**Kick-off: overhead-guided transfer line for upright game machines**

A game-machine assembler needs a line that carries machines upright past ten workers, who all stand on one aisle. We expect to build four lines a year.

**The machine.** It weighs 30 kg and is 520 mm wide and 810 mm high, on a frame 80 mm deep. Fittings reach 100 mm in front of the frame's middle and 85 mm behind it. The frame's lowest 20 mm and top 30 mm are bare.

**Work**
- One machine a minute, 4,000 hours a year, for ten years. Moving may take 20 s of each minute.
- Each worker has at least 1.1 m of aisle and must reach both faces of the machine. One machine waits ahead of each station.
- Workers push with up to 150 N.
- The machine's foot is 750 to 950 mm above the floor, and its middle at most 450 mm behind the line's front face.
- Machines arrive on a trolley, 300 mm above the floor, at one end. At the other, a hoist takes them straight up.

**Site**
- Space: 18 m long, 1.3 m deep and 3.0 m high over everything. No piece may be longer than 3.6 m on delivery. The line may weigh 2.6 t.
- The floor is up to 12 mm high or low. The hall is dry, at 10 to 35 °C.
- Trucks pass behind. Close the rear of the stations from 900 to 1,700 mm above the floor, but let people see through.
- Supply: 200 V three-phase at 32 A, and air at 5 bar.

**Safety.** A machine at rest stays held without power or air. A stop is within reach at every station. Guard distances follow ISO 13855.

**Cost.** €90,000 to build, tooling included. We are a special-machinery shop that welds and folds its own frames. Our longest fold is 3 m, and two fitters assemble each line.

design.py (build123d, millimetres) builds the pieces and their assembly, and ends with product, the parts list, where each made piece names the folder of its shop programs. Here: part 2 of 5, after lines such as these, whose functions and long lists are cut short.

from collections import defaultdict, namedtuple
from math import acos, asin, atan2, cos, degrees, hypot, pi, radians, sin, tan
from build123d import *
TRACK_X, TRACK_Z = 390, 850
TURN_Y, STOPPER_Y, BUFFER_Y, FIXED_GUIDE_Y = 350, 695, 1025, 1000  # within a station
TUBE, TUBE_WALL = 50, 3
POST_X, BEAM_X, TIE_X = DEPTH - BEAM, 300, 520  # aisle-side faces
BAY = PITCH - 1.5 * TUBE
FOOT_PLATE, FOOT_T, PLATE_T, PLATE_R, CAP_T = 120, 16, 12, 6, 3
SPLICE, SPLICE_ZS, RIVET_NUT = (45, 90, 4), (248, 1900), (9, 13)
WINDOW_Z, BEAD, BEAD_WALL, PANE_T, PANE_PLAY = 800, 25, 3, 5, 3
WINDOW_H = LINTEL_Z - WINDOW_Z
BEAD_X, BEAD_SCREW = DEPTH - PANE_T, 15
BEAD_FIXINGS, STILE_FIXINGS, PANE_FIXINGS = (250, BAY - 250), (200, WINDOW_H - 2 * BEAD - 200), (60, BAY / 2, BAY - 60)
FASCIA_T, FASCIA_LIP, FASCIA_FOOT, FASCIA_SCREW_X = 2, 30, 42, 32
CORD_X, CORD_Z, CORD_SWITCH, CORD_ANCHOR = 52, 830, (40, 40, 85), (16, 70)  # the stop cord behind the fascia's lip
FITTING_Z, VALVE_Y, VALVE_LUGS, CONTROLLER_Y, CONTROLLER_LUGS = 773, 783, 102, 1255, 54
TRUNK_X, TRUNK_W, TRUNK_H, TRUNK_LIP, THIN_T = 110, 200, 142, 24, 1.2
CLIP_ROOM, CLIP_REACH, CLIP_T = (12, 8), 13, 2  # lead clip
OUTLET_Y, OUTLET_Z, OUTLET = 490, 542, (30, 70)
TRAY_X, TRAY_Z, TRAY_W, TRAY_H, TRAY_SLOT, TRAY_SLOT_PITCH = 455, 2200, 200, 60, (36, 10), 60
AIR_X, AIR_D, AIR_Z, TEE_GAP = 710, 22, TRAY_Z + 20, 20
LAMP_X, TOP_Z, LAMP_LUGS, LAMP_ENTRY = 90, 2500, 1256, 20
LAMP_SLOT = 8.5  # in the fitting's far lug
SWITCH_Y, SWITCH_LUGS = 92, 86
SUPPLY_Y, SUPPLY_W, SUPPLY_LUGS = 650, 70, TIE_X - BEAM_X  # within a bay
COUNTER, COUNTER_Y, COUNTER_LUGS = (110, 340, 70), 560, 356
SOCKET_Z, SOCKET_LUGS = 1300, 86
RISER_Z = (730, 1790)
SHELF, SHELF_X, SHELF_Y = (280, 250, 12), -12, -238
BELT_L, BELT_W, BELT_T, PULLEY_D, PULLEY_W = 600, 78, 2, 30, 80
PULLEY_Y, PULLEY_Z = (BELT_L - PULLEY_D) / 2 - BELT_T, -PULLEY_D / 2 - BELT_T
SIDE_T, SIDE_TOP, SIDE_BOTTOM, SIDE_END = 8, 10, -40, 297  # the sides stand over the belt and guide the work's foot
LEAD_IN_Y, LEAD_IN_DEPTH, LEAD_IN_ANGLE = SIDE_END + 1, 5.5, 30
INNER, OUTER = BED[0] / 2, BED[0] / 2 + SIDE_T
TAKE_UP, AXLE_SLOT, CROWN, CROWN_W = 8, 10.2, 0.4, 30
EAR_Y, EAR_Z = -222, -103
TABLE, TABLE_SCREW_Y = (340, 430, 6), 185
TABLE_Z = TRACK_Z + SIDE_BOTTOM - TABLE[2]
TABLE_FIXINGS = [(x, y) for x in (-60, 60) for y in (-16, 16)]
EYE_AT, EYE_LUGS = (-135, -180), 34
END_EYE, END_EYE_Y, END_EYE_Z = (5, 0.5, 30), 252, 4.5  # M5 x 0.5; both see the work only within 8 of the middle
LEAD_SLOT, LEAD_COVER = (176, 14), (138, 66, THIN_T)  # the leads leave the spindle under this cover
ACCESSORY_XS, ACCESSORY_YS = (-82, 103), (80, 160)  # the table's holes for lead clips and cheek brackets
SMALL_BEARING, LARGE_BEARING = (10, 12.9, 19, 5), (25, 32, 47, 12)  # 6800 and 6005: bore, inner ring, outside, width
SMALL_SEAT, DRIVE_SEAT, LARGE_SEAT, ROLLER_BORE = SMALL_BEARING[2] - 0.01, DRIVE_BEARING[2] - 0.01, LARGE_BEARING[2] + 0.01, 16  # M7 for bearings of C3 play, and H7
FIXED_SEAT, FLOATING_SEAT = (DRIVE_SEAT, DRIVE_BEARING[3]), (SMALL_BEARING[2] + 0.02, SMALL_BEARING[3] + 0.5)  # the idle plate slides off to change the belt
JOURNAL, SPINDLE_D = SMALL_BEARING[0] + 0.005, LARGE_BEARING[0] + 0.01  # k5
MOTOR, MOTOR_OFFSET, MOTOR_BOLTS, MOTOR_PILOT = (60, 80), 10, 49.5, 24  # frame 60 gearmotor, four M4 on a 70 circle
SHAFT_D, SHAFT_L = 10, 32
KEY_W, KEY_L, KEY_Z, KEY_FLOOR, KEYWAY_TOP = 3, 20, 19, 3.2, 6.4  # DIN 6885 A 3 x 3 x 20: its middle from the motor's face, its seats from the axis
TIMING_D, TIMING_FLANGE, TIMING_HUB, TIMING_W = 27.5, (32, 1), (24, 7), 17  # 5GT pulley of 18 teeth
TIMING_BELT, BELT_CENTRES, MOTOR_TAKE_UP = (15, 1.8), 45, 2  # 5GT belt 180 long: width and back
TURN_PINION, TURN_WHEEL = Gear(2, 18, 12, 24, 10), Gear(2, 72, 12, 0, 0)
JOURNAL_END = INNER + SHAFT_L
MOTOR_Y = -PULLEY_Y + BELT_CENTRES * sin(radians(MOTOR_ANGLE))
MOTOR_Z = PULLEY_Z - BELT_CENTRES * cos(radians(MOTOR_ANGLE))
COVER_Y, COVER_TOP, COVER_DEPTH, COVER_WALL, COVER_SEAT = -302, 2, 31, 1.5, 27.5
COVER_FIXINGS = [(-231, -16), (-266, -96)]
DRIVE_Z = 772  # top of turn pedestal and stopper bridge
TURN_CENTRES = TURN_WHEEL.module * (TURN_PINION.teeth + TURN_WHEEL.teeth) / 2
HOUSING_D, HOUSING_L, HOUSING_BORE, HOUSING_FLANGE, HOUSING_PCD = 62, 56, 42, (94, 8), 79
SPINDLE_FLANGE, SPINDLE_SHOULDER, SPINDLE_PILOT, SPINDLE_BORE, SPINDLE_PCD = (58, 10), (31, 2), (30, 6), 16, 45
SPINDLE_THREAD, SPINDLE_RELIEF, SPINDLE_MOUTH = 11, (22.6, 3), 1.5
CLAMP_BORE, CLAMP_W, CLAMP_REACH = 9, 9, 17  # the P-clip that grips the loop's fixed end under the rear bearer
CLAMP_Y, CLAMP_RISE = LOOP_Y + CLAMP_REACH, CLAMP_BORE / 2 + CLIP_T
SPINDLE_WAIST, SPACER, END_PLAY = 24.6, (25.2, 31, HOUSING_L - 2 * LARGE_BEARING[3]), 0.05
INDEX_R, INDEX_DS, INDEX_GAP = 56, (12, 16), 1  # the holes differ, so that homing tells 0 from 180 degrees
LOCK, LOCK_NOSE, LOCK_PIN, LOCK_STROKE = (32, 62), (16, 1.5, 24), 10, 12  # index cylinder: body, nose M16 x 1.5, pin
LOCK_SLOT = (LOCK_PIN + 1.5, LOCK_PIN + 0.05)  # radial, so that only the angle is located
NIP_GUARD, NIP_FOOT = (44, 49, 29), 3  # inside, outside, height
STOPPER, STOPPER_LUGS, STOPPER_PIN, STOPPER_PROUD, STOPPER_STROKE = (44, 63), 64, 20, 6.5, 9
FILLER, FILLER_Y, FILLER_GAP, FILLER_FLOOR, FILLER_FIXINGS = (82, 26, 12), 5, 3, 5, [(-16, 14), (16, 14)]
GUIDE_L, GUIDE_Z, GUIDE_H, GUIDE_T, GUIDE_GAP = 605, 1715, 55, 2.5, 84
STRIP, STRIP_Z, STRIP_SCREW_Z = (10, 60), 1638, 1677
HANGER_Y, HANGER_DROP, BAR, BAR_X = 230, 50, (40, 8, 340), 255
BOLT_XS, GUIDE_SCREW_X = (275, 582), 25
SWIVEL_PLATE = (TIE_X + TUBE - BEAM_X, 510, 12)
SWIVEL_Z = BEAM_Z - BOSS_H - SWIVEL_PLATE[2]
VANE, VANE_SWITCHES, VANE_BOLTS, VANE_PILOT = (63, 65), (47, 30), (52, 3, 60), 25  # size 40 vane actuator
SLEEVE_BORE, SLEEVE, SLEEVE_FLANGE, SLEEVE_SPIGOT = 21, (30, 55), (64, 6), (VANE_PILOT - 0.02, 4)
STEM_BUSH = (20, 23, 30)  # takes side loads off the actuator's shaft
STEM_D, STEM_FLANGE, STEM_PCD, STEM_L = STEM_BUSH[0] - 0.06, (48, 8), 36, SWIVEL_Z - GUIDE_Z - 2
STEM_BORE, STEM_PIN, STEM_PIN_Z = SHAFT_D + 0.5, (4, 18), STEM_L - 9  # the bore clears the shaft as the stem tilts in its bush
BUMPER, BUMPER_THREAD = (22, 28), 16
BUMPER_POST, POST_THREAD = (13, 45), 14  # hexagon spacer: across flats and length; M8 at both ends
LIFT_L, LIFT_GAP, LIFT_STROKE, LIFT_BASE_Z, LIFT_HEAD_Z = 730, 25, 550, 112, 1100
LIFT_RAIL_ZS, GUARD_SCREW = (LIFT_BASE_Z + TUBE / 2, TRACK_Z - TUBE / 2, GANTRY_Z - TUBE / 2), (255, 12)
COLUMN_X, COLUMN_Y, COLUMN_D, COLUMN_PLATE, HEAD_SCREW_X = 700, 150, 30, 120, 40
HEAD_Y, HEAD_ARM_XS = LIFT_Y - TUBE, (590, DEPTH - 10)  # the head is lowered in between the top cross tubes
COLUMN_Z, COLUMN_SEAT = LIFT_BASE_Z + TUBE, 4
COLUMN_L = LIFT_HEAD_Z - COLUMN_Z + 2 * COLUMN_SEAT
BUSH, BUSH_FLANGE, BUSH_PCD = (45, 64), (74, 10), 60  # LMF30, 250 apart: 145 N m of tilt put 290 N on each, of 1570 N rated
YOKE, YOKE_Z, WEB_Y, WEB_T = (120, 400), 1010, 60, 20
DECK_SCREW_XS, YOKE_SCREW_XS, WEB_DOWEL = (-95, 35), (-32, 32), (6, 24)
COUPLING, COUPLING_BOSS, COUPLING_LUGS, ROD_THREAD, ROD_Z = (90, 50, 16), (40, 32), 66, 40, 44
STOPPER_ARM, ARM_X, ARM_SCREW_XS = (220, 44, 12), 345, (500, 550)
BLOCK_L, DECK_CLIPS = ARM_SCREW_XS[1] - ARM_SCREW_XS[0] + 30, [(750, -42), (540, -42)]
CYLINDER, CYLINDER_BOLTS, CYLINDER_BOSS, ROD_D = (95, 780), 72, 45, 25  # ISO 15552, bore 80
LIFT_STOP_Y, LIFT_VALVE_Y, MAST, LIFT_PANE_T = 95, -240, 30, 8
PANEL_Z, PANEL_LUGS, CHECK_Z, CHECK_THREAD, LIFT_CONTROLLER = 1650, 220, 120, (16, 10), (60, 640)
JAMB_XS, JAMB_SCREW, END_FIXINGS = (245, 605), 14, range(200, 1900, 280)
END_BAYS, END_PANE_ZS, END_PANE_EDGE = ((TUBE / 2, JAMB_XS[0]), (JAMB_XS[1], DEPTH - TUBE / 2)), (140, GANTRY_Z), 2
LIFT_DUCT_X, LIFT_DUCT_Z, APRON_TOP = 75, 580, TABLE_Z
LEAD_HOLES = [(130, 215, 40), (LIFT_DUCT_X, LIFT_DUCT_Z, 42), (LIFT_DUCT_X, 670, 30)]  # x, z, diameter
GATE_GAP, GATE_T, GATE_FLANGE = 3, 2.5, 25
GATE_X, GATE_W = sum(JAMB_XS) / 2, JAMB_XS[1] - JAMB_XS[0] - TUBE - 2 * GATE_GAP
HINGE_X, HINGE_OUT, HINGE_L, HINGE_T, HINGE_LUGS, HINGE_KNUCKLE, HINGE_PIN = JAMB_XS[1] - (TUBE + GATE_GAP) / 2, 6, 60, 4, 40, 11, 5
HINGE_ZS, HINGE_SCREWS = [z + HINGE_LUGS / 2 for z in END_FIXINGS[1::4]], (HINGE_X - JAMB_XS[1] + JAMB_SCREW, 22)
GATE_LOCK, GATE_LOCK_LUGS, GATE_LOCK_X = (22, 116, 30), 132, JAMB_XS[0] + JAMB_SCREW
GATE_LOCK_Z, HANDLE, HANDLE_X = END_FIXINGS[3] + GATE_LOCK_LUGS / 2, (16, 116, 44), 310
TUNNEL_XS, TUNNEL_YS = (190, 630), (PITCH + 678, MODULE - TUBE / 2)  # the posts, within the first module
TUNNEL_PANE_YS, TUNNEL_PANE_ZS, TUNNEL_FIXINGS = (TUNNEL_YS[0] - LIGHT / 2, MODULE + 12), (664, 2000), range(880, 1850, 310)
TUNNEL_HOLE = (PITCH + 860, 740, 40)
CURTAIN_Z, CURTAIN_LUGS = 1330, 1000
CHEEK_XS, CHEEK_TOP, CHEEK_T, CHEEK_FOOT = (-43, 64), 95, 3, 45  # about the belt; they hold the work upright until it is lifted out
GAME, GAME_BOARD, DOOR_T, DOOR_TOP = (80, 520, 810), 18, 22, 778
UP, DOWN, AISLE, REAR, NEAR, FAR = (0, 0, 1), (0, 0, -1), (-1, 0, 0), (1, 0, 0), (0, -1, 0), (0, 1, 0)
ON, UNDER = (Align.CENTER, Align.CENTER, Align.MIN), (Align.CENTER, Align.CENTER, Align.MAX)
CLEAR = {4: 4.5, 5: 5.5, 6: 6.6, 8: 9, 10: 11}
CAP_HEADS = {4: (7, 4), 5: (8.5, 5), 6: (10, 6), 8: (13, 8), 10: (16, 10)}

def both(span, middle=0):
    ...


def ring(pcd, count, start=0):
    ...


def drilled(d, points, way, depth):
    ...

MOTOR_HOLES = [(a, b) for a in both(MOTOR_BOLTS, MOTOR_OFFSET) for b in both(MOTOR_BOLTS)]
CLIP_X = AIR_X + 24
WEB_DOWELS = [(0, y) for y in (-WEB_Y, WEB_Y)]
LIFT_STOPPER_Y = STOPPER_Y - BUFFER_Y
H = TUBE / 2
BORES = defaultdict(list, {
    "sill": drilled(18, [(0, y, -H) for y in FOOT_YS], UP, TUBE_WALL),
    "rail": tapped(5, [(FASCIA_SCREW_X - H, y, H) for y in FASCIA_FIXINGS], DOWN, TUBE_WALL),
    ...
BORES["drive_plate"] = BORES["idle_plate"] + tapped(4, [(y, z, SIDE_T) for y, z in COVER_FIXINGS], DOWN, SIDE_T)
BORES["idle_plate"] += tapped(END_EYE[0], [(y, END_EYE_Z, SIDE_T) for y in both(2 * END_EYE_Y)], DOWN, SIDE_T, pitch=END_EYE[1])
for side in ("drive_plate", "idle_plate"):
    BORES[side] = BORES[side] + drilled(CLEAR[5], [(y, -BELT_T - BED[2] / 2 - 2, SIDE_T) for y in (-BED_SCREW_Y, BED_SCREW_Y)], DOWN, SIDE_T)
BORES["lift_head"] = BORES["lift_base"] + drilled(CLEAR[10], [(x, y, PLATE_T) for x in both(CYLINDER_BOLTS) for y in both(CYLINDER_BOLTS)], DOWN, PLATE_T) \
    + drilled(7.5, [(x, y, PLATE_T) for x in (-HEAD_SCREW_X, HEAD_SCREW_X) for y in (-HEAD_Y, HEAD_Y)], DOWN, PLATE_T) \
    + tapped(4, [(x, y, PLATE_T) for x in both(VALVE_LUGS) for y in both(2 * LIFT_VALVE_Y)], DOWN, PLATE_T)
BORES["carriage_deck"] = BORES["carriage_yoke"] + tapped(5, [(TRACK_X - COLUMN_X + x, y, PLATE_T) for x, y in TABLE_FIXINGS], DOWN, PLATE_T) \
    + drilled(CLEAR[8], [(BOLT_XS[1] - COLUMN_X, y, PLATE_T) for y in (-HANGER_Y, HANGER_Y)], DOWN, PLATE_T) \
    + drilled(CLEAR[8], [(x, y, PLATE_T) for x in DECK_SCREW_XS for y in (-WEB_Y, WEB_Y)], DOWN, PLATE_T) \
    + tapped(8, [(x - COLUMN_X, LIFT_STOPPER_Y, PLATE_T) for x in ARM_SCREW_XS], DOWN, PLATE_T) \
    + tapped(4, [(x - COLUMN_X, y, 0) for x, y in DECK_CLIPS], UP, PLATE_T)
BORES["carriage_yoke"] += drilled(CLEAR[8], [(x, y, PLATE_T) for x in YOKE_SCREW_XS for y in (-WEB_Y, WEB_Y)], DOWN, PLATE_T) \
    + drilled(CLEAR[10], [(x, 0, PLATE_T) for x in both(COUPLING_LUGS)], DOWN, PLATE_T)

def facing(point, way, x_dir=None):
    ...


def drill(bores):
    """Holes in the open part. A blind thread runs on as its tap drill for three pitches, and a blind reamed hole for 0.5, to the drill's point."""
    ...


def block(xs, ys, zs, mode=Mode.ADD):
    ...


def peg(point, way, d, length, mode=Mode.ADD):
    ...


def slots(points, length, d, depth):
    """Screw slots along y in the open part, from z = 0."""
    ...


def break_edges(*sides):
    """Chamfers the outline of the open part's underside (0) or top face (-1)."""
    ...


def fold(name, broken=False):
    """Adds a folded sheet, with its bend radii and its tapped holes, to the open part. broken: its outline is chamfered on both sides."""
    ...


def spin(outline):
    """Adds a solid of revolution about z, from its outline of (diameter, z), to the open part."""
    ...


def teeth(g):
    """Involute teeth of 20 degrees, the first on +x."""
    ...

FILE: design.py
def panel(height, width, thickness, holes, hole_d):
    with BuildPart() as p:
        with BuildSketch():
            RectangleRounded(height, width, 3)
            with Locations(holes):
                Circle(hole_d / 2, mode=Mode.SUBTRACT)
        extrude(amount=thickness)
    return p.part


def make_window_pane():
    holes = [(z, y - BAY / 2) for z in both(WINDOW_H - 2 * BEAD_SCREW) for y in PANE_FIXINGS]
    return panel(WINDOW_H - 2 * PANE_PLAY, BAY - 2 * PANE_PLAY, PANE_T, holes, CLEAR[5])


def guard(span, thickness, more=()):
    holes = [(z, y) for z in both(span - 2 * GUARD_SCREW[1]) for y in both(2 * GUARD_SCREW[0])]
    return panel(span - 2, LIFT_L - 2 * TUBE, thickness, [*holes, *more], 5.8)


def make_lift_panel():
    y, z = LIFT_CONTROLLER
    with BuildPart() as p:
        add(guard(LIFT_RAIL_ZS[1] - LIFT_RAIL_ZS[0], FASCIA_T, [(z - sum(LIFT_RAIL_ZS[:2]) / 2, -v) for v in both(CONTROLLER_LUGS, y)]))
        break_edges(-1)
    return p.part


def make_lift_pane():
    return guard(LIFT_RAIL_ZS[2] - LIFT_RAIL_ZS[1], LIFT_PANE_T)


def screen(across, zs, thickness, screws, ways=()):
    """An upright guard drawn flat, with y as the height above the floor; ways are (across, height, diameter) for leads."""
    with BuildPart() as p:
        with BuildSketch():
            with Locations((across[0], zs[0])):
                RectangleRounded(across[1] - across[0], zs[1] - zs[0], 3, align=Align.MIN)
            for u, z, d in [*((u, z, 5.8) for u, z in screws), *ways]:
                with Locations((u, z)):
                    Circle(d / 2, mode=Mode.SUBTRACT)
        extrude(amount=thickness)
    return p.part


def bay_screws(bay, zs):
    return [(x, z) for x in (bay[0] + JAMB_SCREW, bay[1] - JAMB_SCREW) for z in zs]


def end_guard(bay, top, thickness, zs, ways=()):
    return screen((bay[0] + END_PANE_EDGE, bay[1] - END_PANE_EDGE), (END_PANE_ZS[0], top), thickness, bay_screws(bay, zs), ways)


def make_narrow_end_pane():
    return end_guard(END_BAYS[0], END_PANE_ZS[1], LIFT_PANE_T, END_FIXINGS[::2], LEAD_HOLES)


def make_wide_end_pane():
    return end_guard(END_BAYS[1], END_PANE_ZS[1], LIFT_PANE_T, END_FIXINGS[::2])


def make_lift_apron():
    with BuildPart() as p:
        add(end_guard(JAMB_XS, APRON_TOP, FASCIA_T, END_FIXINGS[:3]))
        break_edges(-1)
    return p.part


def make_tunnel_pane():
    return screen(TUNNEL_PANE_YS, TUNNEL_PANE_ZS, LIFT_PANE_T, [(y, z) for y in TUNNEL_YS for z in TUNNEL_FIXINGS], [TUNNEL_HOLE])


GATE_SCREWS = [(HINGE_X - HINGE_SCREWS[1], v) for z in HINGE_ZS for v in both(HINGE_LUGS, z)]
HANDLE_SCREWS = [(HANDLE_X, z) for z in both(GATE_LOCK_LUGS, GATE_LOCK_Z)]


def make_lift_door():
    """x points to the aisle, y up and z outward."""
    with BuildPart() as p:
        fold("lift_door", broken=True)
        drill(drilled(CLEAR[4], [(GATE_X - x, z, 0) for x, z in GATE_SCREWS + HANDLE_SCREWS], DOWN, GATE_T))
    return p.part


CHEEK_SCREW_Z = CHEEK_TOP - STRIP[1] + STRIP_SCREW_Z - STRIP_Z


def make_cheek_bracket():
    ys = both(ACCESSORY_YS[1] - ACCESSORY_YS[0])
    with BuildPart() as p:
        fold("cheek_bracket")
        drill(drilled(4, [(0, y, CHEEK_SCREW_Z - SIDE_BOTTOM) for y in ys], REAR, CHEEK_T))
        drill(drilled(CLEAR[4], [(ACCESSORY_XS[1] - CHEEK_XS[1] - STRIP[0], y, 0) for y in ys], UP, CHEEK_T))
    return p.part


def make_shelf():
    with BuildPart() as p:
        with BuildSketch():
            RectangleRounded(SHELF[0], SHELF[1], 4)
        extrude(amount=SHELF[2])
    return p.part


def side_blank(driven):
    """A conveyor side as cut, drawn flat: x runs along the belt and y up. The notch lets the lead cover through."""
    with BuildPart() as p:
        with BuildSketch() as outline:
            relief = [(-SIDE_END, SIDE_BOTTOM + 6), (EAR_Y - 10, SIDE_BOTTOM + 6), (EAR_Y, SIDE_BOTTOM)]
            ear = [(-SIDE_END, EAR_Z), (EAR_Y, EAR_Z), (EAR_Y, SIDE_BOTTOM)] if driven else relief
            Polygon(*ear, (SIDE_END, SIDE_BOTTOM), (SIDE_END, SIDE_TOP), (-SIDE_END, SIDE_TOP), align=None)
            fillet(outline.vertices(), 4)
            with Locations((0, SIDE_BOTTOM)):
                Rectangle(LEAD_COVER[1] + 2, 4, mode=Mode.SUBTRACT)
            with Locations((PULLEY_Y, PULLEY_Z)):
                SlotCenterToCenter(TAKE_UP, AXLE_SLOT, mode=Mode.SUBTRACT)
            with Locations((-PULLEY_Y, PULLEY_Z)):
                Circle(ROLLER_BORE / 2, mode=Mode.SUBTRACT)
            if driven:
                with Locations((MOTOR_Y, MOTOR_Z)):
                    SlotCenterToCenter(MOTOR_TAKE_UP, MOTOR_PILOT + 0.3, 90, mode=Mode.SUBTRACT)
        extrude(amount=SIDE_T)
    return p.part


MOTOR_SLOTS = [(MOTOR_Y + b, MOTOR_Z - a) for a, b in MOTOR_HOLES]


def side_plate(driven):
    """The bearing seat and the lead-ins open toward the belt. The motor slides in its slots to tension the timing belt."""
    face, inward, reach = SIDE_T * driven, -1 if driven else 1, LEAD_IN_DEPTH / tan(radians(LEAD_IN_ANGLE))
    with BuildPart() as p:
        add(side_blank(driven))
        peg((-PULLEY_Y, PULLEY_Z, face), (0, 0, inward), *(FIXED_SEAT if driven else FLOATING_SEAT), Mode.SUBTRACT)
        for end in both(2 * LEAD_IN_Y):
            with BuildSketch(Plane.XZ) as vee:
                Polygon((end - reach, face), (end + reach, face), (end, face + inward * LEAD_IN_DEPTH), align=None)
            extrude(vee.sketch, SIDE_TOP, dir=FAR, mode=Mode.SUBTRACT)
            with Locations(facing((end, 0, face), (0, 0, inward), FAR)):
                Cone(reach, 0, LEAD_IN_DEPTH, align=ON, mode=Mode.SUBTRACT)
        if driven:
            slots(MOTOR_SLOTS, MOTOR_TAKE_UP + CLEAR[4], CLEAR[4], SIDE_T)
        drill(BORES["drive_plate" if driven else "idle_plate"])
    return p.part


def make_drive_plate():
    return side_plate(True)


def make_idle_plate():
    return side_plate(False)


def make_table():
    with BuildPart() as p:
        with BuildSketch():
            RectangleRounded(TABLE[0], TABLE[1], 15)
            Circle(SPINDLE_FLANGE[0] / 2, mode=Mode.SUBTRACT)
            SlotOverall(*LEAD_SLOT, mode=Mode.SUBTRACT)
            with Locations(TABLE_FIXINGS):
                Circle(CLEAR[5] / 2, mode=Mode.SUBTRACT)
            with GridLocations(200, 140, 2, 3):
                Circle(7, mode=Mode.SUBTRACT)
        extrude(amount=TABLE[2])
        drill(BORES["table"])
    return p.part


def swivel_blank():
    with BuildPart() as p:
        with BuildSketch():
            with Locations((BEAM_X + SWIVEL_PLATE[0] / 2 - TRACK_X, 0)):
                RectangleRounded(SWIVEL_PLATE[0], SWIVEL_PLATE[1], PLATE_R)
        extrude(amount=SWIVEL_PLATE[2])
    return p.part


def make_swivel_plate():
    with BuildPart() as p:
        add(swivel_blank())
        break_edges(0, -1)
        drill(BORES["swivel_plate"])
    return p.part


def base_blank():
    with BuildPart() as p:
        with BuildSketch():
            RectangleRounded(COLUMN_PLATE, LIFT_L - 2 * TUBE, PLATE_R)
        extrude(amount=PLATE_T)
    return p.part


def make_lift_base():
    with BuildPart() as p:
        add(base_blank())
        break_edges(0, -1)
        drill(BORES["lift_base"] + drilled(COLUMN_D, [(0, y, PLATE_T) for y in both(2 * COLUMN_Y)], DOWN, COLUMN_SEAT))
    return p.part


def make_lift_head():
    with BuildPart() as p:
        with BuildSketch():
            RectangleRounded(COLUMN_PLATE, 2 * HEAD_Y + 40, PLATE_R)
            Circle(CYLINDER_BOSS / 2 + 0.25, mode=Mode.SUBTRACT)
        extrude(amount=PLATE_T)
        drill(BORES["lift_head"] + drilled(COLUMN_D, [(0, y, 0) for y in both(2 * COLUMN_Y)], UP, COLUMN_SEAT))
    return p.part


def make_carriage_deck():
    """The ear carries the stopper; two holes let a driver reach the coupling's screws."""
    nose, mast = TRACK_X - COLUMN_X - 75, BOLT_XS[1] - COLUMN_X
    (front, back), tip = both(BLOCK_L + 10, sum(ARM_SCREW_XS) / 2 - COLUMN_X), LIFT_STOPPER_Y - STOPPER_ARM[1] / 2
    rear = [(YOKE[0] / 2, YOKE[1] / 2), (mast + 25, HANGER_Y + 22)]
    ear = [(nose, -80), (nose + 130, -80), (front, -HANGER_Y), (front, tip), (back, tip), (back, -HANGER_Y - 22)]
    with BuildPart() as p:
        with BuildSketch() as outline:
            Polygon(*rear, (mast - 25, HANGER_Y + 22), (nose + 130, 80), (nose, 80), *ear, *[(x, -y) for x, y in rear[::-1]], align=None)
            fillet(outline.vertices(), 10)
            with GridLocations(0, 2 * COLUMN_Y, 1, 2):
                Circle(BUSH[0] / 2, mode=Mode.SUBTRACT)
            with GridLocations(COUPLING_LUGS, 0, 2, 1):
                Circle(10, mode=Mode.SUBTRACT)
        extrude(amount=PLATE_T)
        drill(BORES["carriage_deck"] + drilled(WEB_DOWEL[0], [(x, y, 0) for x, y in WEB_DOWELS], UP, PLATE_T))
    return p.part


def make_carriage_yoke():
    with BuildPart() as p:
        with BuildSketch():
            RectangleRounded(*YOKE, 10)
            with GridLocations(0, 2 * COLUMN_Y, 1, 2):
                Circle(BUSH[0] / 2, mode=Mode.SUBTRACT)
        extrude(amount=PLATE_T)
        drill(BORES["carriage_yoke"] + drilled(WEB_DOWEL[0], [(x, y, 0) for x, y in WEB_DOWELS], UP, PLATE_T))
    return p.part


WEB_NOSE, WEB_EDGE, WEB_H = -125, YOKE[0] / 2 - 10, YOKE_Z - TABLE_Z


def web_blank(stock=0):
    with BuildPart() as p:
        with BuildSketch():
            Polygon((WEB_NOSE, -stock), (WEB_EDGE, -stock), (WEB_EDGE, WEB_H + stock), (-WEB_EDGE, WEB_H + stock), (-WEB_EDGE, WEB_H - 15), (WEB_NOSE, 15), align=None)
        extrude(amount=WEB_T)
    return p.part


def make_carriage_web():
    """Both edges are milled in one set-up, and a dowel in each holds the seats of deck and yoke in line."""
    with BuildPart() as p:
        add(web_blank())
        drill(BORES["carriage_web"])
    return p.part


def make_gear_cover():
    wide, high = EAR_Y - COVER_Y, COVER_TOP - EAR_Z
    with BuildPart() as p:
        with BuildSketch(), Locations((COVER_Y + wide / 2, EAR_Z + high / 2)):
            RectangleRounded(wide, high, 6)
        extrude(amount=-COVER_DEPTH)
        fillet(p.edges().group_by(Axis.Z)[0], COVER_WALL)
        with BuildSketch(), Locations((COVER_Y + wide / 2, EAR_Z + high / 2)):
            RectangleRounded(wide - 2 * COVER_WALL, high - 2 * COVER_WALL, 4)
        extrude(amount=COVER_WALL - COVER_DEPTH, mode=Mode.SUBTRACT)
        with Locations(COVER_FIXINGS):
            Cylinder(6, COVER_DEPTH - COVER_WALL, align=UNDER)
            Cylinder(2.4, COVER_DEPTH, align=UNDER, mode=Mode.SUBTRACT)
        drill(drilled(8, [(*at, -COVER_SEAT) for at in COVER_FIXINGS], DOWN, COVER_DEPTH))
    return p.part


def make_nip_guard():
    """Wraps the turn pinion up to 2 from the wheel's tips; the origin is under the pinion."""
    inside, outside, high = NIP_GUARD
    screws = [(b, a) for a, b in MOTOR_HOLES[2:]]
    with BuildPart() as p:
        Cylinder(outside / 2, high, align=ON)
        with BuildSketch(), Locations((0, screws[0][1] - 10)):
            RectangleRounded(MOTOR[0] + 2, 32, 5)
        extrude(amount=NIP_FOOT)
        drill(drilled(inside, [(0, 0, 0)], UP, high) + drilled(4.8, [(x, y, 0) for x, y in screws], UP, NIP_FOOT))
        drill(drilled(TURN_WHEEL.module * (TURN_WHEEL.teeth + 4), [(0, -TURN_CENTRES, 0)], UP, high))
    return p.part


def make_gap_filler():
    """Shuts the nip between the stopper and the belt's head; the origin is the middle of the stopper's top."""
    wide, long, high = FILLER
    with BuildPart() as p:
        block(both(wide), (FILLER_Y, FILLER_Y + long), (0, high))
        fillet(p.edges().filter_by(Axis.Z).group_by(Axis.Y)[0], 5)
        pulley = (-wide / 2, BUFFER_Y - PULLEY_Y - STOPPER_Y, TRACK_Z + PULLEY_Z - DRIVE_Z - STOPPER[1])
        peg(pulley, REAR, PULLEY_D + 2 * (BELT_T + FILLER_GAP), wide, Mode.SUBTRACT)
        screws = [(x, y, high) for x, y in FILLER_FIXINGS]
        drill(drilled(STOPPER_PIN + 1.5, [(0, 0, 0)], UP, high) + drilled(4.8, screws, DOWN, high) + drilled(9, screws, DOWN, high - FILLER_FLOOR))
    return p.part


# ---- Turned pieces: outlines of (diameter, z), with lead-in chamfers
C = 0.5
COLLAR, GEAR_SEAT, AXLE_END = 12.5, SHAFT_D - 0.02, SHAFT_D - 0.1
PULLEY_STUB = INNER + SMALL_BEARING[3] + 1


PULLEY_HALF = [(PULLEY_D, CROWN_W / 2), (PULLEY_D - CROWN, PULLEY_W / 2 - C), (PULLEY_D - CROWN - 2 * C, PULLEY_W / 2), (COLLAR, PULLEY_W / 2), (COLLAR, INNER),
               (JOURNAL, INNER), (JOURNAL, PULLEY_STUB - C)]
IDLE_END = PULLEY_HALF + [(JOURNAL - 2 * C, PULLEY_STUB)]
GEAR_END = PULLEY_HALF + [(GEAR_SEAT, PULLEY_STUB), (GEAR_SEAT, JOURNAL_END - C), (GEAR_SEAT - 2 * C, JOURNAL_END)]


def key(z, mode=Mode.ADD):
    """A parallel key on the +x side of a shaft along z, or its seat, in the open part."""
    with BuildSketch(Plane.YZ.offset(KEY_FLOOR)) as outline, Locations((0, z)):
        SlotOverall(KEY_L, KEY_W, 90)
    extrude(outline.sketch, KEY_W, dir=REAR, mode=mode)


def keyed_bore(length):
    Cylinder(SHAFT_D / 2, length, align=ON, mode=Mode.SUBTRACT)
    for z, way in ((0, UP), (length, DOWN)):
        with Locations(facing((0, 0, z), way)):
            Cone(SHAFT_D / 2 + C, SHAFT_D / 2, C, align=ON, mode=Mode.SUBTRACT)
    block((0, KEYWAY_TOP), both(KEY_W), (0, length), Mode.SUBTRACT)


def make_head_pulley():
    """Crowned to centre the belt, and knurled to grip its fabric back. The keyed journal points to +z."""
    with BuildPart() as p:
        spin([(0, -PULLEY_STUB), *[(d, -z) for d, z in IDLE_END[::-1]], *GEAR_END, (0, JOURNAL_END)])
        key(INNER + KEY_Z, Mode.SUBTRACT)
    return p.part


AXLE_SHOULDER = PULLEY_W / 2 - C - SMALL_BEARING[3]
ROLLER_SEAT = [(SMALL_SEAT + 2 * C, PULLEY_W / 2), (SMALL_SEAT, PULLEY_W / 2 - C), (SMALL_SEAT, AXLE_SHOULDER), (ROLLER_BORE, AXLE_SHOULDER)]


def make_tail_roller():
    half = [(PULLEY_D, PULLEY_W / 2 - C), (PULLEY_D - 2 * C, PULLEY_W / 2), *ROLLER_SEAT]
    with BuildPart() as p:
        spin(half + [(d, -z) for d, z in half[::-1]])
    return p.part


AXLE_HALF = [(COLLAR, AXLE_SHOULDER), (JOURNAL, AXLE_SHOULDER), (JOURNAL, PULLEY_W / 2), (AXLE_END, PULLEY_W / 2 + C), (AXLE_END, OUTER - C),
             (AXLE_END - 2 * C, OUTER), (0, OUTER)]


def make_tail_axle():
    """A jack screw in each end draws it out, to tension and track the belt."""
    with BuildPart() as p:
        spin(AXLE_HALF + [(d, -z) for d, z in AXLE_HALF[::-1]])
        drill(BORES["tail_axle"])
    return p.part


def make_turn_pinion():
    g = TURN_PINION
    with BuildPart() as p:
        extrude(teeth(g), g.width, dir=UP)
        Cylinder(g.hub_d / 2, g.width + g.hub_l, align=ON)
        chamfer(p.edges().group_by(Axis.Z)[-1], C)
        keyed_bore(g.width + g.hub_l)
        drill(BORES["turn_pinion"])
    return p.part


def make_turn_wheel():
    with BuildPart() as p:
        extrude(teeth(TURN_WHEEL), TURN_WHEEL.width, dir=UP)
        Cylinder(SPINDLE_PILOT[0] / 2, TURN_WHEEL.width, align=ON, mode=Mode.SUBTRACT)
        chamfer(p.edges().filter_by(GeomType.CIRCLE), C)
        with BuildSketch(), PolarLocations(INDEX_R, 2):
            SlotOverall(*LOCK_SLOT)
        extrude(amount=TURN_WHEEL.width, mode=Mode.SUBTRACT)
        drill(BORES["turn_wheel"])
    return p.part


def make_bearing_housing():
    """Seats for two 6005 bearings; z = 0 is the top."""
    (flange, thick), seat, deep = HOUSING_FLANGE, LARGE_SEAT, LARGE_BEARING[3]
    with BuildPart() as p:
        spin([(seat + 2 * C, 0), (seat, -C), (seat, -deep), (HOUSING_BORE, -deep), (HOUSING_BORE, deep + END_PLAY - HOUSING_L), (seat, deep + END_PLAY - HOUSING_L),
              (seat, C - HOUSING_L), (seat + 2 * C, -HOUSING_L), (HOUSING_D - 2 * C, -HOUSING_L), (HOUSING_D, C - HOUSING_L),
              (HOUSING_D, -thick), (flange, -thick), (flange, -C), (flange - 2 * C, 0)])
        drill(BORES["bearing_housing"])
    return p.part


SPINDLE_SEAT = SPINDLE_SHOULDER[1] + SPINDLE_FLANGE[1]
SPINDLE_TOP, SPINDLE_END = SPINDLE_SEAT + SPINDLE_PILOT[1], -HOUSING_L - SPINDLE_THREAD
RELIEF_Z = (2 - HOUSING_L - SPINDLE_RELIEF[1], 2 - HOUSING_L)
PILOT_D = SPINDLE_PILOT[0] - 0.04
WAIST = [(SPINDLE_D, LARGE_BEARING[3] + 2 - HOUSING_L), (SPINDLE_WAIST, LARGE_BEARING[3] + 4 - HOUSING_L), (SPINDLE_WAIST, -LARGE_BEARING[3] - 4), (SPINDLE_D, -LARGE_BEARING[3] - 2)]

def make_spindle():
    """Hollow for the leads, with both mouths chamfered; z = 0 rests on the upper bearing; M25 x 1.5 for the KM5 nut."""
    d, (shoulder, rise), flange = LARGE_BEARING[0], SPINDLE_SHOULDER, SPINDLE_FLANGE[0]
    with BuildPart() as p:
        spin([(SPINDLE_BORE, SPINDLE_END + SPINDLE_MOUTH), (SPINDLE_BORE + 2 * SPINDLE_MOUTH, SPINDLE_END),
              (d - 2, SPINDLE_END), (d, SPINDLE_END + 1), (d, RELIEF_Z[0]), (SPINDLE_RELIEF[0], RELIEF_Z[0]),
              (SPINDLE_RELIEF[0], RELIEF_Z[1]), (SPINDLE_D, RELIEF_Z[1]), *WAIST, (SPINDLE_D, 0), (shoulder, 0), (shoulder, rise), (flange, rise), (flange, SPINDLE_SEAT),
              (PILOT_D, SPINDLE_SEAT), (PILOT_D, SPINDLE_TOP - C), (PILOT_D - 2 * C, SPINDLE_TOP), (SPINDLE_BORE + 6, SPINDLE_TOP), (SPINDLE_BORE, SPINDLE_TOP - 3)])
        drill(BORES["spindle"])
    return p.part


def make_bearing_spacer():
    """The nut clamps both inner rings through it, and none of that force reaches the balls."""
    bore, d, length = SPACER
    with BuildPart() as p:
        spin([(bore + 2 * C, 0), (d, 0), (d, length), (bore + 2 * C, length), (bore, length - C), (bore, C)])
    return p.part


STEM_SOCKET = 21


def make_swivel_stem():
    """It floats on the actuator's shaft; a cross pin carries its weight and the torque."""
    (flange, thick), hub = STEM_FLANGE, STEM_D
    with BuildPart() as p:
        spin([(0, 0), (flange, 0), (flange, thick), (hub, thick), (hub, STEM_L - C), (hub - 2 * C, STEM_L), (STEM_BORE + 2 * C, STEM_L), (STEM_BORE, STEM_L - C),
              (STEM_BORE, STEM_L - STEM_SOCKET - 0.6), (0, STEM_L - STEM_SOCKET - 2.4)])
        drill(BORES["swivel_stem"])
    return p.part


BUSH_SEAT = [(STEM_BUSH[1] + 2 * C, -SLEEVE[1]), (STEM_BUSH[1], C - SLEEVE[1]), (STEM_BUSH[1], STEM_BUSH[2] - SLEEVE[1]), (SLEEVE_BORE, STEM_BUSH[2] - SLEEVE[1])]
SPIGOT = [(SLEEVE_SPIGOT[0] - 2 * C, SLEEVE_SPIGOT[1]), (SLEEVE_SPIGOT[0], SLEEVE_SPIGOT[1] - C), (SLEEVE_SPIGOT[0], 0)]


def make_stem_sleeve():
    """Its spigot shares a reamed hole with the actuator's pilot; the side holes admit the cross pin and its punch."""
    (d, length), (flange, thick) = SLEEVE, SLEEVE_FLANGE
    with BuildPart() as p:
        spin([(SLEEVE_BORE, SLEEVE_SPIGOT[1]), *BUSH_SEAT[::-1], (d - 2 * C, -length), (d, C - length), (d, -thick), (flange, -thick), (flange, 0), *SPIGOT[::-1]])
        drill(BORES["stem_sleeve"])
    return p.part


# ---- Standard parts
BUTTON_HEADS = {3.5: (6.6, 2.9), 4.2: (8, 3.5), 4: (7.6, 2.2), 5: (9.5, 2.75), 6: (10.5, 3.3)}
NUTS = {4: (7, 3.2), 5: (8, 2.5), 8: (13, 6.8), 12: (18, 6), 16: (24, 8), 20: (30, 10)}


def make_screw(d, length, heads):
    across, high = heads[d]
    crown = [(across, high)] if heads is CAP_HEADS else [(across, 0.2 * high), (0.85 * across, 0.6 * high), (0.5 * across, high)]
    with BuildPart() as p:
        spin([(0, -length), (d, -length), (d, 0), (across, 0), *crown, (0, high)])
    return p.part


def make_nut(d):
    with BuildPart() as p:
        with BuildSketch():
            RegularPolygon(NUTS[d][0] / 2, 6, major_radius=False)
            Circle(d / 2, mode=Mode.SUBTRACT)
        extrude(amount=NUTS[d][1])
    return p.part


def make_hanger_bolt():
    with BuildPart() as p:
        with BuildSketch():
            RegularPolygon(NUTS[8][0] / 2, 6, major_radius=False)
        extrude(amount=5.3)
        Cylinder(4, 100, align=UNDER)
    return p.part


def make_stud(d, length):
    with BuildPart() as p:
        Cylinder(d / 2, length, align=UNDER)
    return p.part


def make_buffer_post():
    """z = 0 is the shoulder that is screwed down on the swivel plate and takes the dog's knock."""
    flats, length = BUMPER_POST
    with BuildPart() as p:
        with BuildSketch():
            RegularPolygon(flats / 2, 6, major_radius=False)
        extrude(amount=length)
        peg((0, 0, -POST_THREAD), UP, 8, length + 2 * POST_THREAD)
    return p.part


def make_dowel(d, length):
    """ISO 2338 or, hardened, ISO 8734; both m6."""
    with BuildPart() as p:
        Cylinder(d / 2 + 0.006, length, align=ON)
        chamfer(p.edges().filter_by(GeomType.CIRCLE), d / 10)
    return p.part


def make_key():
    with BuildPart() as p:
        key(0)
    return p.part


def make_stem_bush():
    bore, d, length = STEM_BUSH
    with BuildPart() as p:
        spin([(bore + C, 0), (d + 0.04, 0), (d + 0.04, length - C), (d - C, length), (bore, length), (bore, C)])
    return p.part


def make_lead_clip():
    """The origin is under its screw; the leads run along y."""
    wide, high = CLIP_ROOM
    with BuildPart() as p:
        block((-6, CLIP_REACH), both(10), (0, CLIP_T))
        block(both(wide + 3, CLIP_REACH), both(10), (0, high + 1.5))
        block(both(wide, CLIP_REACH), both(10), (0, high), Mode.SUBTRACT)
        drill(drilled(CLEAR[4], [(0, 0, 0)], UP, CLIP_T))
    return p.part


def make_lead_clamp():
    """The origin is under its screw; the leads run along y."""
    # Band and rubber liner are one solid, drawn as they close on the leads
    eye = (CLAMP_REACH, -CLAMP_W / 2, CLAMP_RISE)
    with BuildPart() as p:
        block((-6, CLAMP_REACH), both(CLAMP_W), (0, CLIP_T))
        peg(eye, FAR, 2 * CLAMP_RISE, CLAMP_W)
        drill(drilled(CLAMP_BORE, [eye], FAR, CLAMP_W) + drilled(CLEAR[4], [(0, 0, 0)], UP, CLIP_T))
    return p.part


def make_rivet_nut():
    # Its flush head and the collar that is set behind the wall are left off
    with BuildPart() as p:
        spin([(6, 0), (6, -RIVET_NUT[1]), (RIVET_NUT[0], -RIVET_NUT[1]), (RIVET_NUT[0], 0)])
    return p.part


def make_earth_stud():
    # Stud, toothed washer, ring terminal and nut are one solid
    with BuildPart() as p:
        spin([(0, 0), (13, 0), (13, 2), (12, 2), (12, 5), (10, 5), (10, 10), (6, 10), (6, 16), (0, 16)])
    return p.part


def make_inner_ring(bore, race, outside, width):
    with BuildPart() as p:
        spin([(bore, 0), (race, 0), (race, width), (bore, width)])
    return p.part


def make_outer_ring(bore, race, outside, width):
    with BuildPart() as p:
        spin([(race + 0.1, 0), (outside, 0), (outside, width), (race + 0.1, width)])
    return p.part


def make_lock_nut():
    with BuildPart() as p:
        spin([(25, 0), (25, -7), (38, -7), (38, -2), (31.5, 0)])
        with PolarLocations(19, 4):
            Box(4, 5, 7, align=UNDER, mode=Mode.SUBTRACT)
    return p.part


FOOT_H = 200


def make_levelling_foot():
    with BuildPart() as p:
        spin([(0, 0), (60, 0), (60, 5), (26, 16), (22, 28), (16, 28), (16, FOOT_H), (0, FOOT_H)])
    return p.part


def make_tube_plug(high, wide, wall):
    # The ribs that grip the tube are drawn as they lie, pressed flat
    with BuildPart() as p:
        with BuildSketch():
            RectangleRounded(high, wide, 2 * wall)
        extrude(amount=3)
        with BuildSketch():
            RectangleRounded(high - 2 * wall, wide - 2 * wall, wall)
        extrude(amount=-10)
    return p.part


def make_grommet(hole, t, blind=False):
    bore = 0 if blind else hole - 4
    with BuildPart() as p:
        spin([(bore, -2), (hole + 3, -2), (hole + 3, 0), (hole, 0), (hole, t), (hole + 6, t), (hole + 6, t + 2), (bore, t + 2)])
    return p.part


def make_bumper():
    """z = 0 is the rubber tip."""
    with BuildPart() as p:
        Cylinder(BUMPER[0] / 2, BUMPER[1], align=ON)
        fillet(p.edges().filter_by(GeomType.CIRCLE), 5)
        peg((0, 0, BUMPER[1]), DOWN, 8, BUMPER_THREAD + 1, Mode.SUBTRACT)
    return p.part


# ---- Bought units
def make_belt():
    with BuildPart() as p:
        with BuildSketch(Plane.YZ), Locations((0, PULLEY_Z)):
            SlotCenterToCenter(2 * PULLEY_Y, PULLEY_D + 2 * BELT_T)
            SlotCenterToCenter(2 * PULLEY_Y, PULLEY_D, mode=Mode.SUBTRACT)
        extrude(amount=BELT_W / 2, both=True)
    return p.part


def make_timing_pulley():
    # The teeth of pulley and belt are left off
    (hub, hub_l), (flange, t) = TIMING_HUB, TIMING_FLANGE
    low, high = hub_l + t, hub_l + t + TIMING_W
    with BuildPart() as p:
        spin([(0, 0), (hub, 0), (hub, hub_l), (flange, hub_l), (flange, low), (TIMING_D, low), (TIMING_D, high), (flange, high), (flange, high + t), (0, high + t)])
        keyed_bore(high + t)
        peg((hub / 2, 0, hub_l / 2), AISLE, 4, hub / 2 - 4, Mode.SUBTRACT)
    return p.part


def make_timing_belt():
    """Round the pulleys at the origin and on +x."""
    with BuildPart() as p:
        with BuildSketch(Plane.XY.offset(TIMING_HUB[1] + TIMING_FLANGE[1] + TIMING_W / 2)), Locations((BELT_CENTRES / 2, 0)):
            SlotCenterToCenter(BELT_CENTRES, TIMING_D + 2 * TIMING_BELT[1])
            SlotCenterToCenter(BELT_CENTRES, TIMING_D, mode=Mode.SUBTRACT)
        extrude(amount=TIMING_BELT[0] / 2, both=True)
    return p.part


def make_gearmotor():
    with BuildPart() as p:
        with BuildSketch(), Locations((MOTOR_OFFSET, 0)):
            RectangleRounded(MOTOR[0], MOTOR[0], 4)
        extrude(amount=-48)
        peg((MOTOR_OFFSET, 0, 0), DOWN, MOTOR[0] - 2, MOTOR[1])
        peg((0, 0, 0), UP, MOTOR_PILOT, 3)
        drill(drilled(SHAFT_D + 0.06, [(0, 0, 3)], DOWN, 23) + drilled(4, [(a, b, 0) for a, b in MOTOR_HOLES], DOWN, 12))
    return p.part


def make_output_shaft():
    with BuildPart() as p:
        peg((0, 0, -20), UP, SHAFT_D, 20 + SHAFT_L)
        key(KEY_Z)
    return p.part


def make_vane_actuator():
    with BuildPart() as p:
        peg((0, 0, 0), DOWN, *VANE)
        peg((0, 0, -VANE[1]), DOWN, *VANE_SWITCHES)
        peg((0, 0, 0), UP, SLEEVE_SPIGOT[0], 6)
        drill(drilled(SHAFT_D + 0.06, [(0, 0, 6)], DOWN, 26) + drilled(5, [(x, y, 0) for x, y in ring(*VANE_BOLTS)], DOWN, 12))
    return p.part


def make_vane_shaft():
    with BuildPart() as p:
        peg((0, 0, -20), UP, SHAFT_D, 20 + SHAFT_L)
        chamfer(p.edges().group_by(Axis.Z)[-1], C)
        peg((SHAFT_D / 2, 0, SWIVEL_Z + SWIVEL_PLATE[2] - GUIDE_Z - STEM_PIN_Z), AISLE, STEM_PIN[0] + 0.05, SHAFT_D, Mode.SUBTRACT)
    return p.part


def make_index_cylinder():
    """z = 0 is the shoulder under its threaded nose."""
    with BuildPart() as p:
        peg((0, 0, 0), DOWN, *LOCK)
        peg((0, 0, 0), UP, LOCK_NOSE[0], LOCK_NOSE[2])
        peg((0, 0, -LOCK_STROKE - 10), UP, LOCK_PIN + 0.04, LOCK[1], Mode.SUBTRACT)
        for y in both(LOCK[0]):
            block(both(LOCK[0]), both(5, y), (-LOCK[1], 12 - LOCK[1]), Mode.SUBTRACT)
    return p.part


def make_index_pin():
    """Its tapered tip draws the table in from 1.5 degrees off."""
    tip = LOCK_NOSE[2] + LOCK_STROKE
    with BuildPart() as p:
        spin([(0, -10), (LOCK_PIN, -10), (LOCK_PIN, tip - 5), (LOCK_PIN - 3, tip), (0, tip)])
    return p.part


def make_stopper():
    side, high = STOPPER
    with BuildPart() as p:
        Box(STOPPER_LUGS + 16, side, 8, align=ON)
        Box(side, side, high, align=ON)
        fillet(p.edges().filter_by(Axis.Z), 4)
        drill(drilled(STOPPER_PIN + 0.08, [(0, 0, high)], DOWN, 35 + STOPPER_STROKE) + drilled(CLEAR[6], [(x, 0, 0) for x in both(STOPPER_LUGS)], UP, 8))
        drill(drilled(4, [(x, y, high) for x, y in FILLER_FIXINGS], DOWN, 8))
    return p.part


def make_stopper_pin():
    with BuildPart() as p:
        peg((0, 0, STOPPER[1] - 35), UP, STOPPER_PIN, TRACK_Z + STOPPER_PROUD - DRIVE_Z - STOPPER[1] + 35)
        chamfer(p.edges().group_by(Axis.Z)[-1], 1)
    return p.part


BARREL_L = 60


def make_barrel_sensor():
    """M12 x 1; z = 0 is the sensing face."""
    with BuildPart() as p:
        peg((0, 0, 0), DOWN, 12, BARREL_L)
        peg((0, 0, 0), DOWN, 9, BARREL_L + 10)
    return p.part


def make_end_eye():
    return make_stud(END_EYE[0], END_EYE[2])


def lugged_box(size, lugs, lug_t=2, hole=CLEAR[4]):
    """Adds a case that stands on z = 0, with a screw lug at each end along y, to the open part."""
    Box(*size, align=ON)
    fillet(edges().filter_by(Axis.Z), min(size) / 10)
    Box(16, lugs + 12, lug_t, align=ON)
    drill(drilled(hole, [(0, y, 0) for y in both(lugs)], UP, lug_t))


def make_photo_eye():
    with BuildPart() as p:
        lugged_box((24, 22, 16), EYE_LUGS)
        peg((6, 0, 10), (1, 0, 1), 9, 9)
    return p.part


def make_valve():
    with BuildPart() as p:
        lugged_box((22, 84, 26), VALVE_LUGS)
        for y in (-24, -8, 8):
            peg((0, y, 26), UP, 11, 8)
    return p.part


def make_lift_valve():
    with BuildPart() as p:
        lugged_box((32, 88, 40), VALVE_LUGS)
        for y in (-24, 0, 24):
            peg((0, y, 40), UP, 15, 10)
    return p.part


def make_holding_valve():
    with BuildPart() as p:
        peg((0, 0, 0), DOWN, *CHECK_THREAD)
        Box(30, 30, 52, align=ON)
        peg((0, 0, 52), UP, 14, 10)
    return p.part


CONTROLLER_SOCKETS, PLUG = [(x, y) for x in (30, 0, -30) for y in range(-140, -10, 30)], (15, 50)


def make_controller():
    # Its keyed M12 plugs are drawn on their sockets
    with BuildPart() as p:
        block(both(96), (-160, CONTROLLER_LUGS / 2 + 10), (0, 30))
        fillet(p.edges().filter_by(Axis.Z), 5)
        with Locations([(x, y, 30) for x, y in CONTROLLER_SOCKETS]):
            Cylinder(PLUG[0] / 2, PLUG[1], align=ON)
        drill(drilled(4, [(0, y, 0) for y in both(CONTROLLER_LUGS)], UP, 10))
    return p.part


def make_cord_switch():
    with BuildPart() as p:
        Box(*CORD_SWITCH, align=ON)
        fillet(p.edges().filter_by(Axis.Z), 4)
        peg((0, 0, CORD_SWITCH[2]), UP, 12, 20)
        peg((0, 0, 0), UP, 8, 14, Mode.SUBTRACT)
    return p.part


def make_cord_anchor():
    with BuildPart() as p:
        peg((0, 0, 0), UP, *CORD_ANCHOR)
        peg((0, 0, 0), UP, 8, 14, Mode.SUBTRACT)
    return p.part


def make_counter_box():
    with BuildPart() as p:
        lugged_box(COUNTER, COUNTER_LUGS)
        block(both(COUNTER[0] - 30), both(COUNTER[1] - 40), (COUNTER[2] - 2, COUNTER[2]), Mode.SUBTRACT)
    return p.part


def make_hinge_leaf(moving):
    """The pin lies along y; the fixed leaf carries it between its two knuckles."""
    side, screw = 1 if moving else -1, HINGE_SCREWS[moving]
    knuckles = [both(HINGE_L / 2 - 0.1)] if moving else [(-HINGE_L / 2, -HINGE_L / 4), (HINGE_L / 4, HINGE_L / 2)]
    with BuildPart() as p:
        block(sorted((side * HINGE_OUT, screw + side * 10)), both(HINGE_L), (0, HINGE_T))
        for start, end in knuckles:
            block(sorted((side * GATE_GAP / 2, side * HINGE_OUT)), (start, end), (0, HINGE_T))
            peg((0, start, HINGE_OUT), FAR, HINGE_KNUCKLE, end - start)
        peg((0, -HINGE_L / 2, HINGE_OUT), FAR, HINGE_PIN + 0.08 * moving, HINGE_L, Mode.SUBTRACT if moving else Mode.ADD)
        drill(drilled(CLEAR[4], [(screw, y, 0) for y in both(HINGE_LUGS)], UP, HINGE_T))
    return p.part


def make_door_lock():
    with BuildPart() as p:
        lugged_box(GATE_LOCK, GATE_LOCK_LUGS)
        peg((0, 0, GATE_LOCK[2]), DOWN, 14, 14, Mode.SUBTRACT)
    return p.part


def make_door_handle():
    """Its tongue carries the coded bolt that the lock holds."""
    (wide, long, high), reach = HANDLE, HANDLE_X - GATE_LOCK_X
    with BuildPart() as p:
        lugged_box(HANDLE, GATE_LOCK_LUGS)
        block(both(wide), both(long - 24), (2, high - 12), Mode.SUBTRACT)
        block((0, reach + 10), both(24), (GATE_LOCK[2], high - 6))
        peg((reach, 0, GATE_LOCK[2]), DOWN, 10, 12)
    return p.part


def make_switch_box():
    with BuildPart() as p:
        lugged_box((98, 70, 76), SWITCH_LUGS)
    return p.part


def make_release_knob():
    with BuildPart() as p:
        peg((0, 0, 76), UP, 28, 8)
        block(both(26), both(8), (84, 96))
    return p.part


def make_stop_box():
    with BuildPart() as p:
        lugged_box((68, 86, 66), VALVE_LUGS)
        peg((0, 0, 66), DOWN, 22, 22, Mode.SUBTRACT)
        peg((0, 43, 33), NEAR, 22, 6, Mode.SUBTRACT)
        peg((0, -43, 33), FAR, 22, 6, Mode.SUBTRACT)
    return p.part


def make_stop_button():
    with BuildPart() as p:
        spin([(0, -20), (22, -20), (22, 0), (28, 0), (28, 12), (38, 12), (38, 18), (26, 24), (0, 24)])
    return p.part


def make_power_supply():
    with BuildPart() as p:
        lugged_box((SUPPLY_W, SUPPLY_LUGS - 20, 55), SUPPLY_LUGS)
    return p.part


def make_post_socket():
    with BuildPart() as p:
        lugged_box((44, 70, 36), SOCKET_LUGS)
    return p.part


def make_outlet():
    """A twin 100 V outlet that snaps into the trunking."""
    with BuildPart() as p:
        Box(OUTLET[0] + 8, OUTLET[1] + 16, 4, align=ON)
        Box(OUTLET[0] - 0.4, OUTLET[1] - 0.4, 24, align=UNDER)
        block(both(10), both(OUTLET[1] + 1.2), (-THIN_T - 2, -THIN_T))
        with Locations((0, 0, 4)), GridLocations(0, 36, 1, 2), GridLocations(0, 12.7, 1, 2):
            Box(8, 2.2, 12, align=UNDER, mode=Mode.SUBTRACT)
    return p.part


def make_operator_panel():
    with BuildPart() as p:
        lugged_box((48, PANEL_LUGS - 20, 10), PANEL_LUGS)
        block(both(130), both(PANEL_LUGS - 20), (10, 80))
        block(both(100), (-10, 80), (78, 80), Mode.SUBTRACT)
        peg((0, -55, 80), DOWN, 22, 22, Mode.SUBTRACT)
    return p.part


def make_air_unit():
    with BuildPart() as p:
        lugged_box((48, PANEL_LUGS - 20, 12), PANEL_LUGS)
        block(both(150), (0, 50), (12, 72))
        for x in (-50, 0):
            peg((x, 0, 42), NEAR, 42, 85)
            peg((x, 50, 42), FAR, 34, 40)
            peg((x, 25, 72), UP, 42, 16)
        peg((75, 25, 42), REAR, 13, 30)
    return p.part


def make_light_curtain():
    with BuildPart() as p:
        lugged_box((30, CURTAIN_LUGS - 20, 30), CURTAIN_LUGS)
    return p.part


CABINET, CABINET_GAP, CABINET_FOOT = (250, 1280, 720), 70, 45
INLET_AT, INLET_THREAD = (80, CABINET[1], 500), (32, 12)  # M32 x 1.5, on the far end, out of the trolley's lane


def make_cabinet():
    with BuildPart() as p:
        block((0, CABINET[0]), (CABINET_GAP, CABINET[1]), (CABINET_FOOT, CABINET[2]))
        for x in (30, CABINET[0] - 30):
            for y in (CABINET_GAP + 30, CABINET[1] - 30):
                peg((x, y, 0), UP, 40, 12)
                peg((x, y, 0), UP, 12, CABINET_FOOT)
        block((0, 20), (0, CABINET_GAP), both(SPLICE[0], SPLICE_ZS[0]))
        for y in (90, 678):
            block((-14, 0), (y, y + 582), (90, CABINET[2] - 20))
        for y in (638, 712):
            block((-34, -14), both(14, y), (360, 470))
        drill(drilled(6, [(0, H, SPLICE_ZS[0])], REAR, 16))
        peg(INLET_AT, NEAR, *INLET_THREAD, Mode.SUBTRACT)
    return p.part


def make_mains_inlet():
    """IEC 60309, 32 A, three poles and earth."""
    with BuildPart() as p:
        peg((0, 0, 0), DOWN, *INLET_THREAD)
        peg((0, 0, 0), UP, 57, 70)
        peg((0, 0, 70), DOWN, 50, 46, Mode.SUBTRACT)
        for (x, y), d in zip(ring(30, 4), (8, 6, 6, 6)):
            peg((x, y, 24), UP, d, 44)
    return p.part


LAMP_TUBE = (26, 1198, -62)  # T8 with G13 caps: diameter, length, height of its axis


def make_lamp_fitting():
    with BuildPart() as p:
        with BuildSketch(Plane.XZ):
            Polygon((-26, 0), (-26, -32), (-62, -66), (-60, -68), (-26, -38), (26, -38), (60, -68), (62, -66), (26, -32), (26, 0), align=None)
        extrude(amount=LAMP_LUGS / 2 - 10, both=True)
        Box(30, LAMP_LUGS + 16, 2, align=UNDER)
        for y in both(LAMP_TUBE[1] + 14):
            block(both(32), both(14, y), (-80, -38))
        drill(drilled(CLEAR[4], [(0, -LAMP_LUGS / 2, 0)], DOWN, 2) + drilled(LAMP_ENTRY + 8, [(0, 0, 0)], DOWN, 4))
        slots([(0, LAMP_LUGS / 2)], LAMP_SLOT, CLEAR[4], -2)
        drill(drilled(2.4, [(x, -LAMP_TUBE[1] / 2 - 8, LAMP_TUBE[2]) for x in both(12.7)], FAR, LAMP_TUBE[1] + 16))
    return p.part


def make_lamp_tube():
    with BuildPart() as p:
        peg((0, -LAMP_TUBE[1] / 2, LAMP_TUBE[2]), FAR, LAMP_TUBE[0], LAMP_TUBE[1])
        for x in both(12.7):
            peg((x, -LAMP_TUBE[1] / 2 - 7, LAMP_TUBE[2]), FAR, 2.4, LAMP_TUBE[1] + 14)
    return p.part


def make_riser_duct():
    length = RISER_Z[1] - RISER_Z[0]
    with BuildPart() as p:
        block((-40, 0), both(30), (0, length))
        block((-38, -2), both(26), (0, length), Mode.SUBTRACT)
        with BuildSketch(Plane.XZ), Locations((-20, length / 2)), GridLocations(0, 30, 1, length // 30):
            Rectangle(22, 10)
        extrude(amount=20, both=True, mode=Mode.SUBTRACT)
    return p.part


def make_pipe_clip():
    with BuildPart() as p:
        block(both(AIR_D + 8), both(16), (TRAY_Z - AIR_Z, 4))
        block((0, CLIP_X - AIR_X + 8), both(16), (TRAY_Z - AIR_Z, TRAY_Z - AIR_Z + 4))
        drill(drilled(AIR_D, [(0, -8, 0)], FAR, 16) + drilled(CLEAR[4], [(CLIP_X - AIR_X, 0, TRAY_Z - AIR_Z)], UP, 4))
    return p.part


def make_air_tee():
    with BuildPart() as p:
        peg((0, -35, 0), FAR, AIR_D + 10, 70)
        peg((0, 0, 0), DOWN, 16, 34)
        drill(drilled(AIR_D - 4, [(0, -35, 0)], FAR, 70) + drilled(6, [(0, 0, 0)], DOWN, 34))
        for s in (-1, 1):
            peg((0, s * TEE_GAP / 2, 0), (0, s, 0), AIR_D, 35, Mode.SUBTRACT)
    return p.part


def make_air_cap():
    with BuildPart() as p:
        peg((0, 0, 0), FAR, AIR_D + 10, 35)
        peg((0, TEE_GAP / 2, 0), FAR, AIR_D, 35, Mode.SUBTRACT)
    return p.part


def make_air_reducer():
    with BuildPart() as p:
        peg((0, TEE_GAP / 2, 0), FAR, AIR_D, 45)
        peg((0, TEE_GAP / 2, 0), FAR, 12, 45, Mode.SUBTRACT)
    return p.part


def make_guide_shaft():
    with BuildPart() as p:
        peg((0, 0, 0), UP, COLUMN_D - 0.02, COLUMN_L)
        chamfer(p.edges().filter_by(GeomType.CIRCLE), 1)
        drill(drilled(10, [(0, 0, 0)], UP, 22) + drilled(10, [(0, 0, COLUMN_L)], DOWN, 22))
    return p.part


def make_ball_bushing():
    """z = 0 is the flange's seat."""
    with BuildPart() as p:
        peg((0, 0, 0), UP, *BUSH_FLANGE)
        peg((0, 0, BUSH_FLANGE[1]), DOWN, BUSH[0] - 0.02, BUSH[1])
        drill(drilled(COLUMN_D + 0.02, [(0, 0, BUSH_FLANGE[1])], DOWN, BUSH[1]) + drilled(CLEAR[6], [(x, y, 0) for x, y in ring(BUSH_PCD, 4, 45)], UP, BUSH_FLANGE[1]))
    return p.part


ROD_L = LIFT_STROKE + 180


def make_lift_cylinder():
    with BuildPart() as p:
        with BuildSketch():
            RectangleRounded(CYLINDER[0], CYLINDER[0], 11)
        extrude(amount=CYLINDER[1])
        peg((0, 0, 0), DOWN, CYLINDER_BOSS, 30)
        drill(drilled(ROD_D + 0.1, [(0, 0, -30)], UP, 30 + YOKE_Z + ROD_Z + ROD_L - LIFT_HEAD_Z))
        peg((0, -CYLINDER[0] / 2, CHECK_Z), FAR, *CHECK_THREAD, Mode.SUBTRACT)
        drill(drilled(10, [(x, y, 0) for x in both(CYLINDER_BOLTS) for y in both(CYLINDER_BOLTS)], UP, 18))
    return p.part


def make_lift_rod():
    with BuildPart() as p:
        peg((0, 0, 0), UP, ROD_D, ROD_L)
        peg((0, 0, 0), DOWN, 20, ROD_THREAD)
    return p.part


def make_floating_joint():
    # Its socket floats 1 each way in the flange, so that the rod guides nothing; both are one solid
    with BuildPart() as p:
        Box(*COUPLING, align=ON)
        fillet(p.edges().filter_by(Axis.Z), 8)
        peg((0, 0, 0), UP, *COUPLING_BOSS)
        drill(drilled(20, [(0, 0, 0)], UP, COUPLING_BOSS[1]) + drilled(10, [(x, 0, 0) for x in both(COUPLING_LUGS)], UP, COUPLING[2]))
    return p.part


# ---- The work. Its back, with tank and board cases, faces -x.
def make_game_frame():
    with BuildPart() as p:
        Box(*GAME, align=ON)
        block(both(GAME[0]), both(GAME[1] - 2 * GAME_BOARD), (GAME_BOARD, GAME[2] - GAME_BOARD), Mode.SUBTRACT)
        block((20, GAME[0] / 2), both(GAME[1]), (0, 80))
    return p.part


def make_game_door():
    with BuildPart() as p:
        block((GAME[0] / 2, GAME[0] / 2 + DOOR_T), both(GAME[1] - 4), (20, DOOR_TOP))
        block((60, 100), both(340), (200, 260))
        peg((60, -200, 140), REAR, 64, 40)
        peg((GAME[0] / 2 + DOOR_T, 0, 520), AISLE, 420, 8, Mode.SUBTRACT)
    return p.part
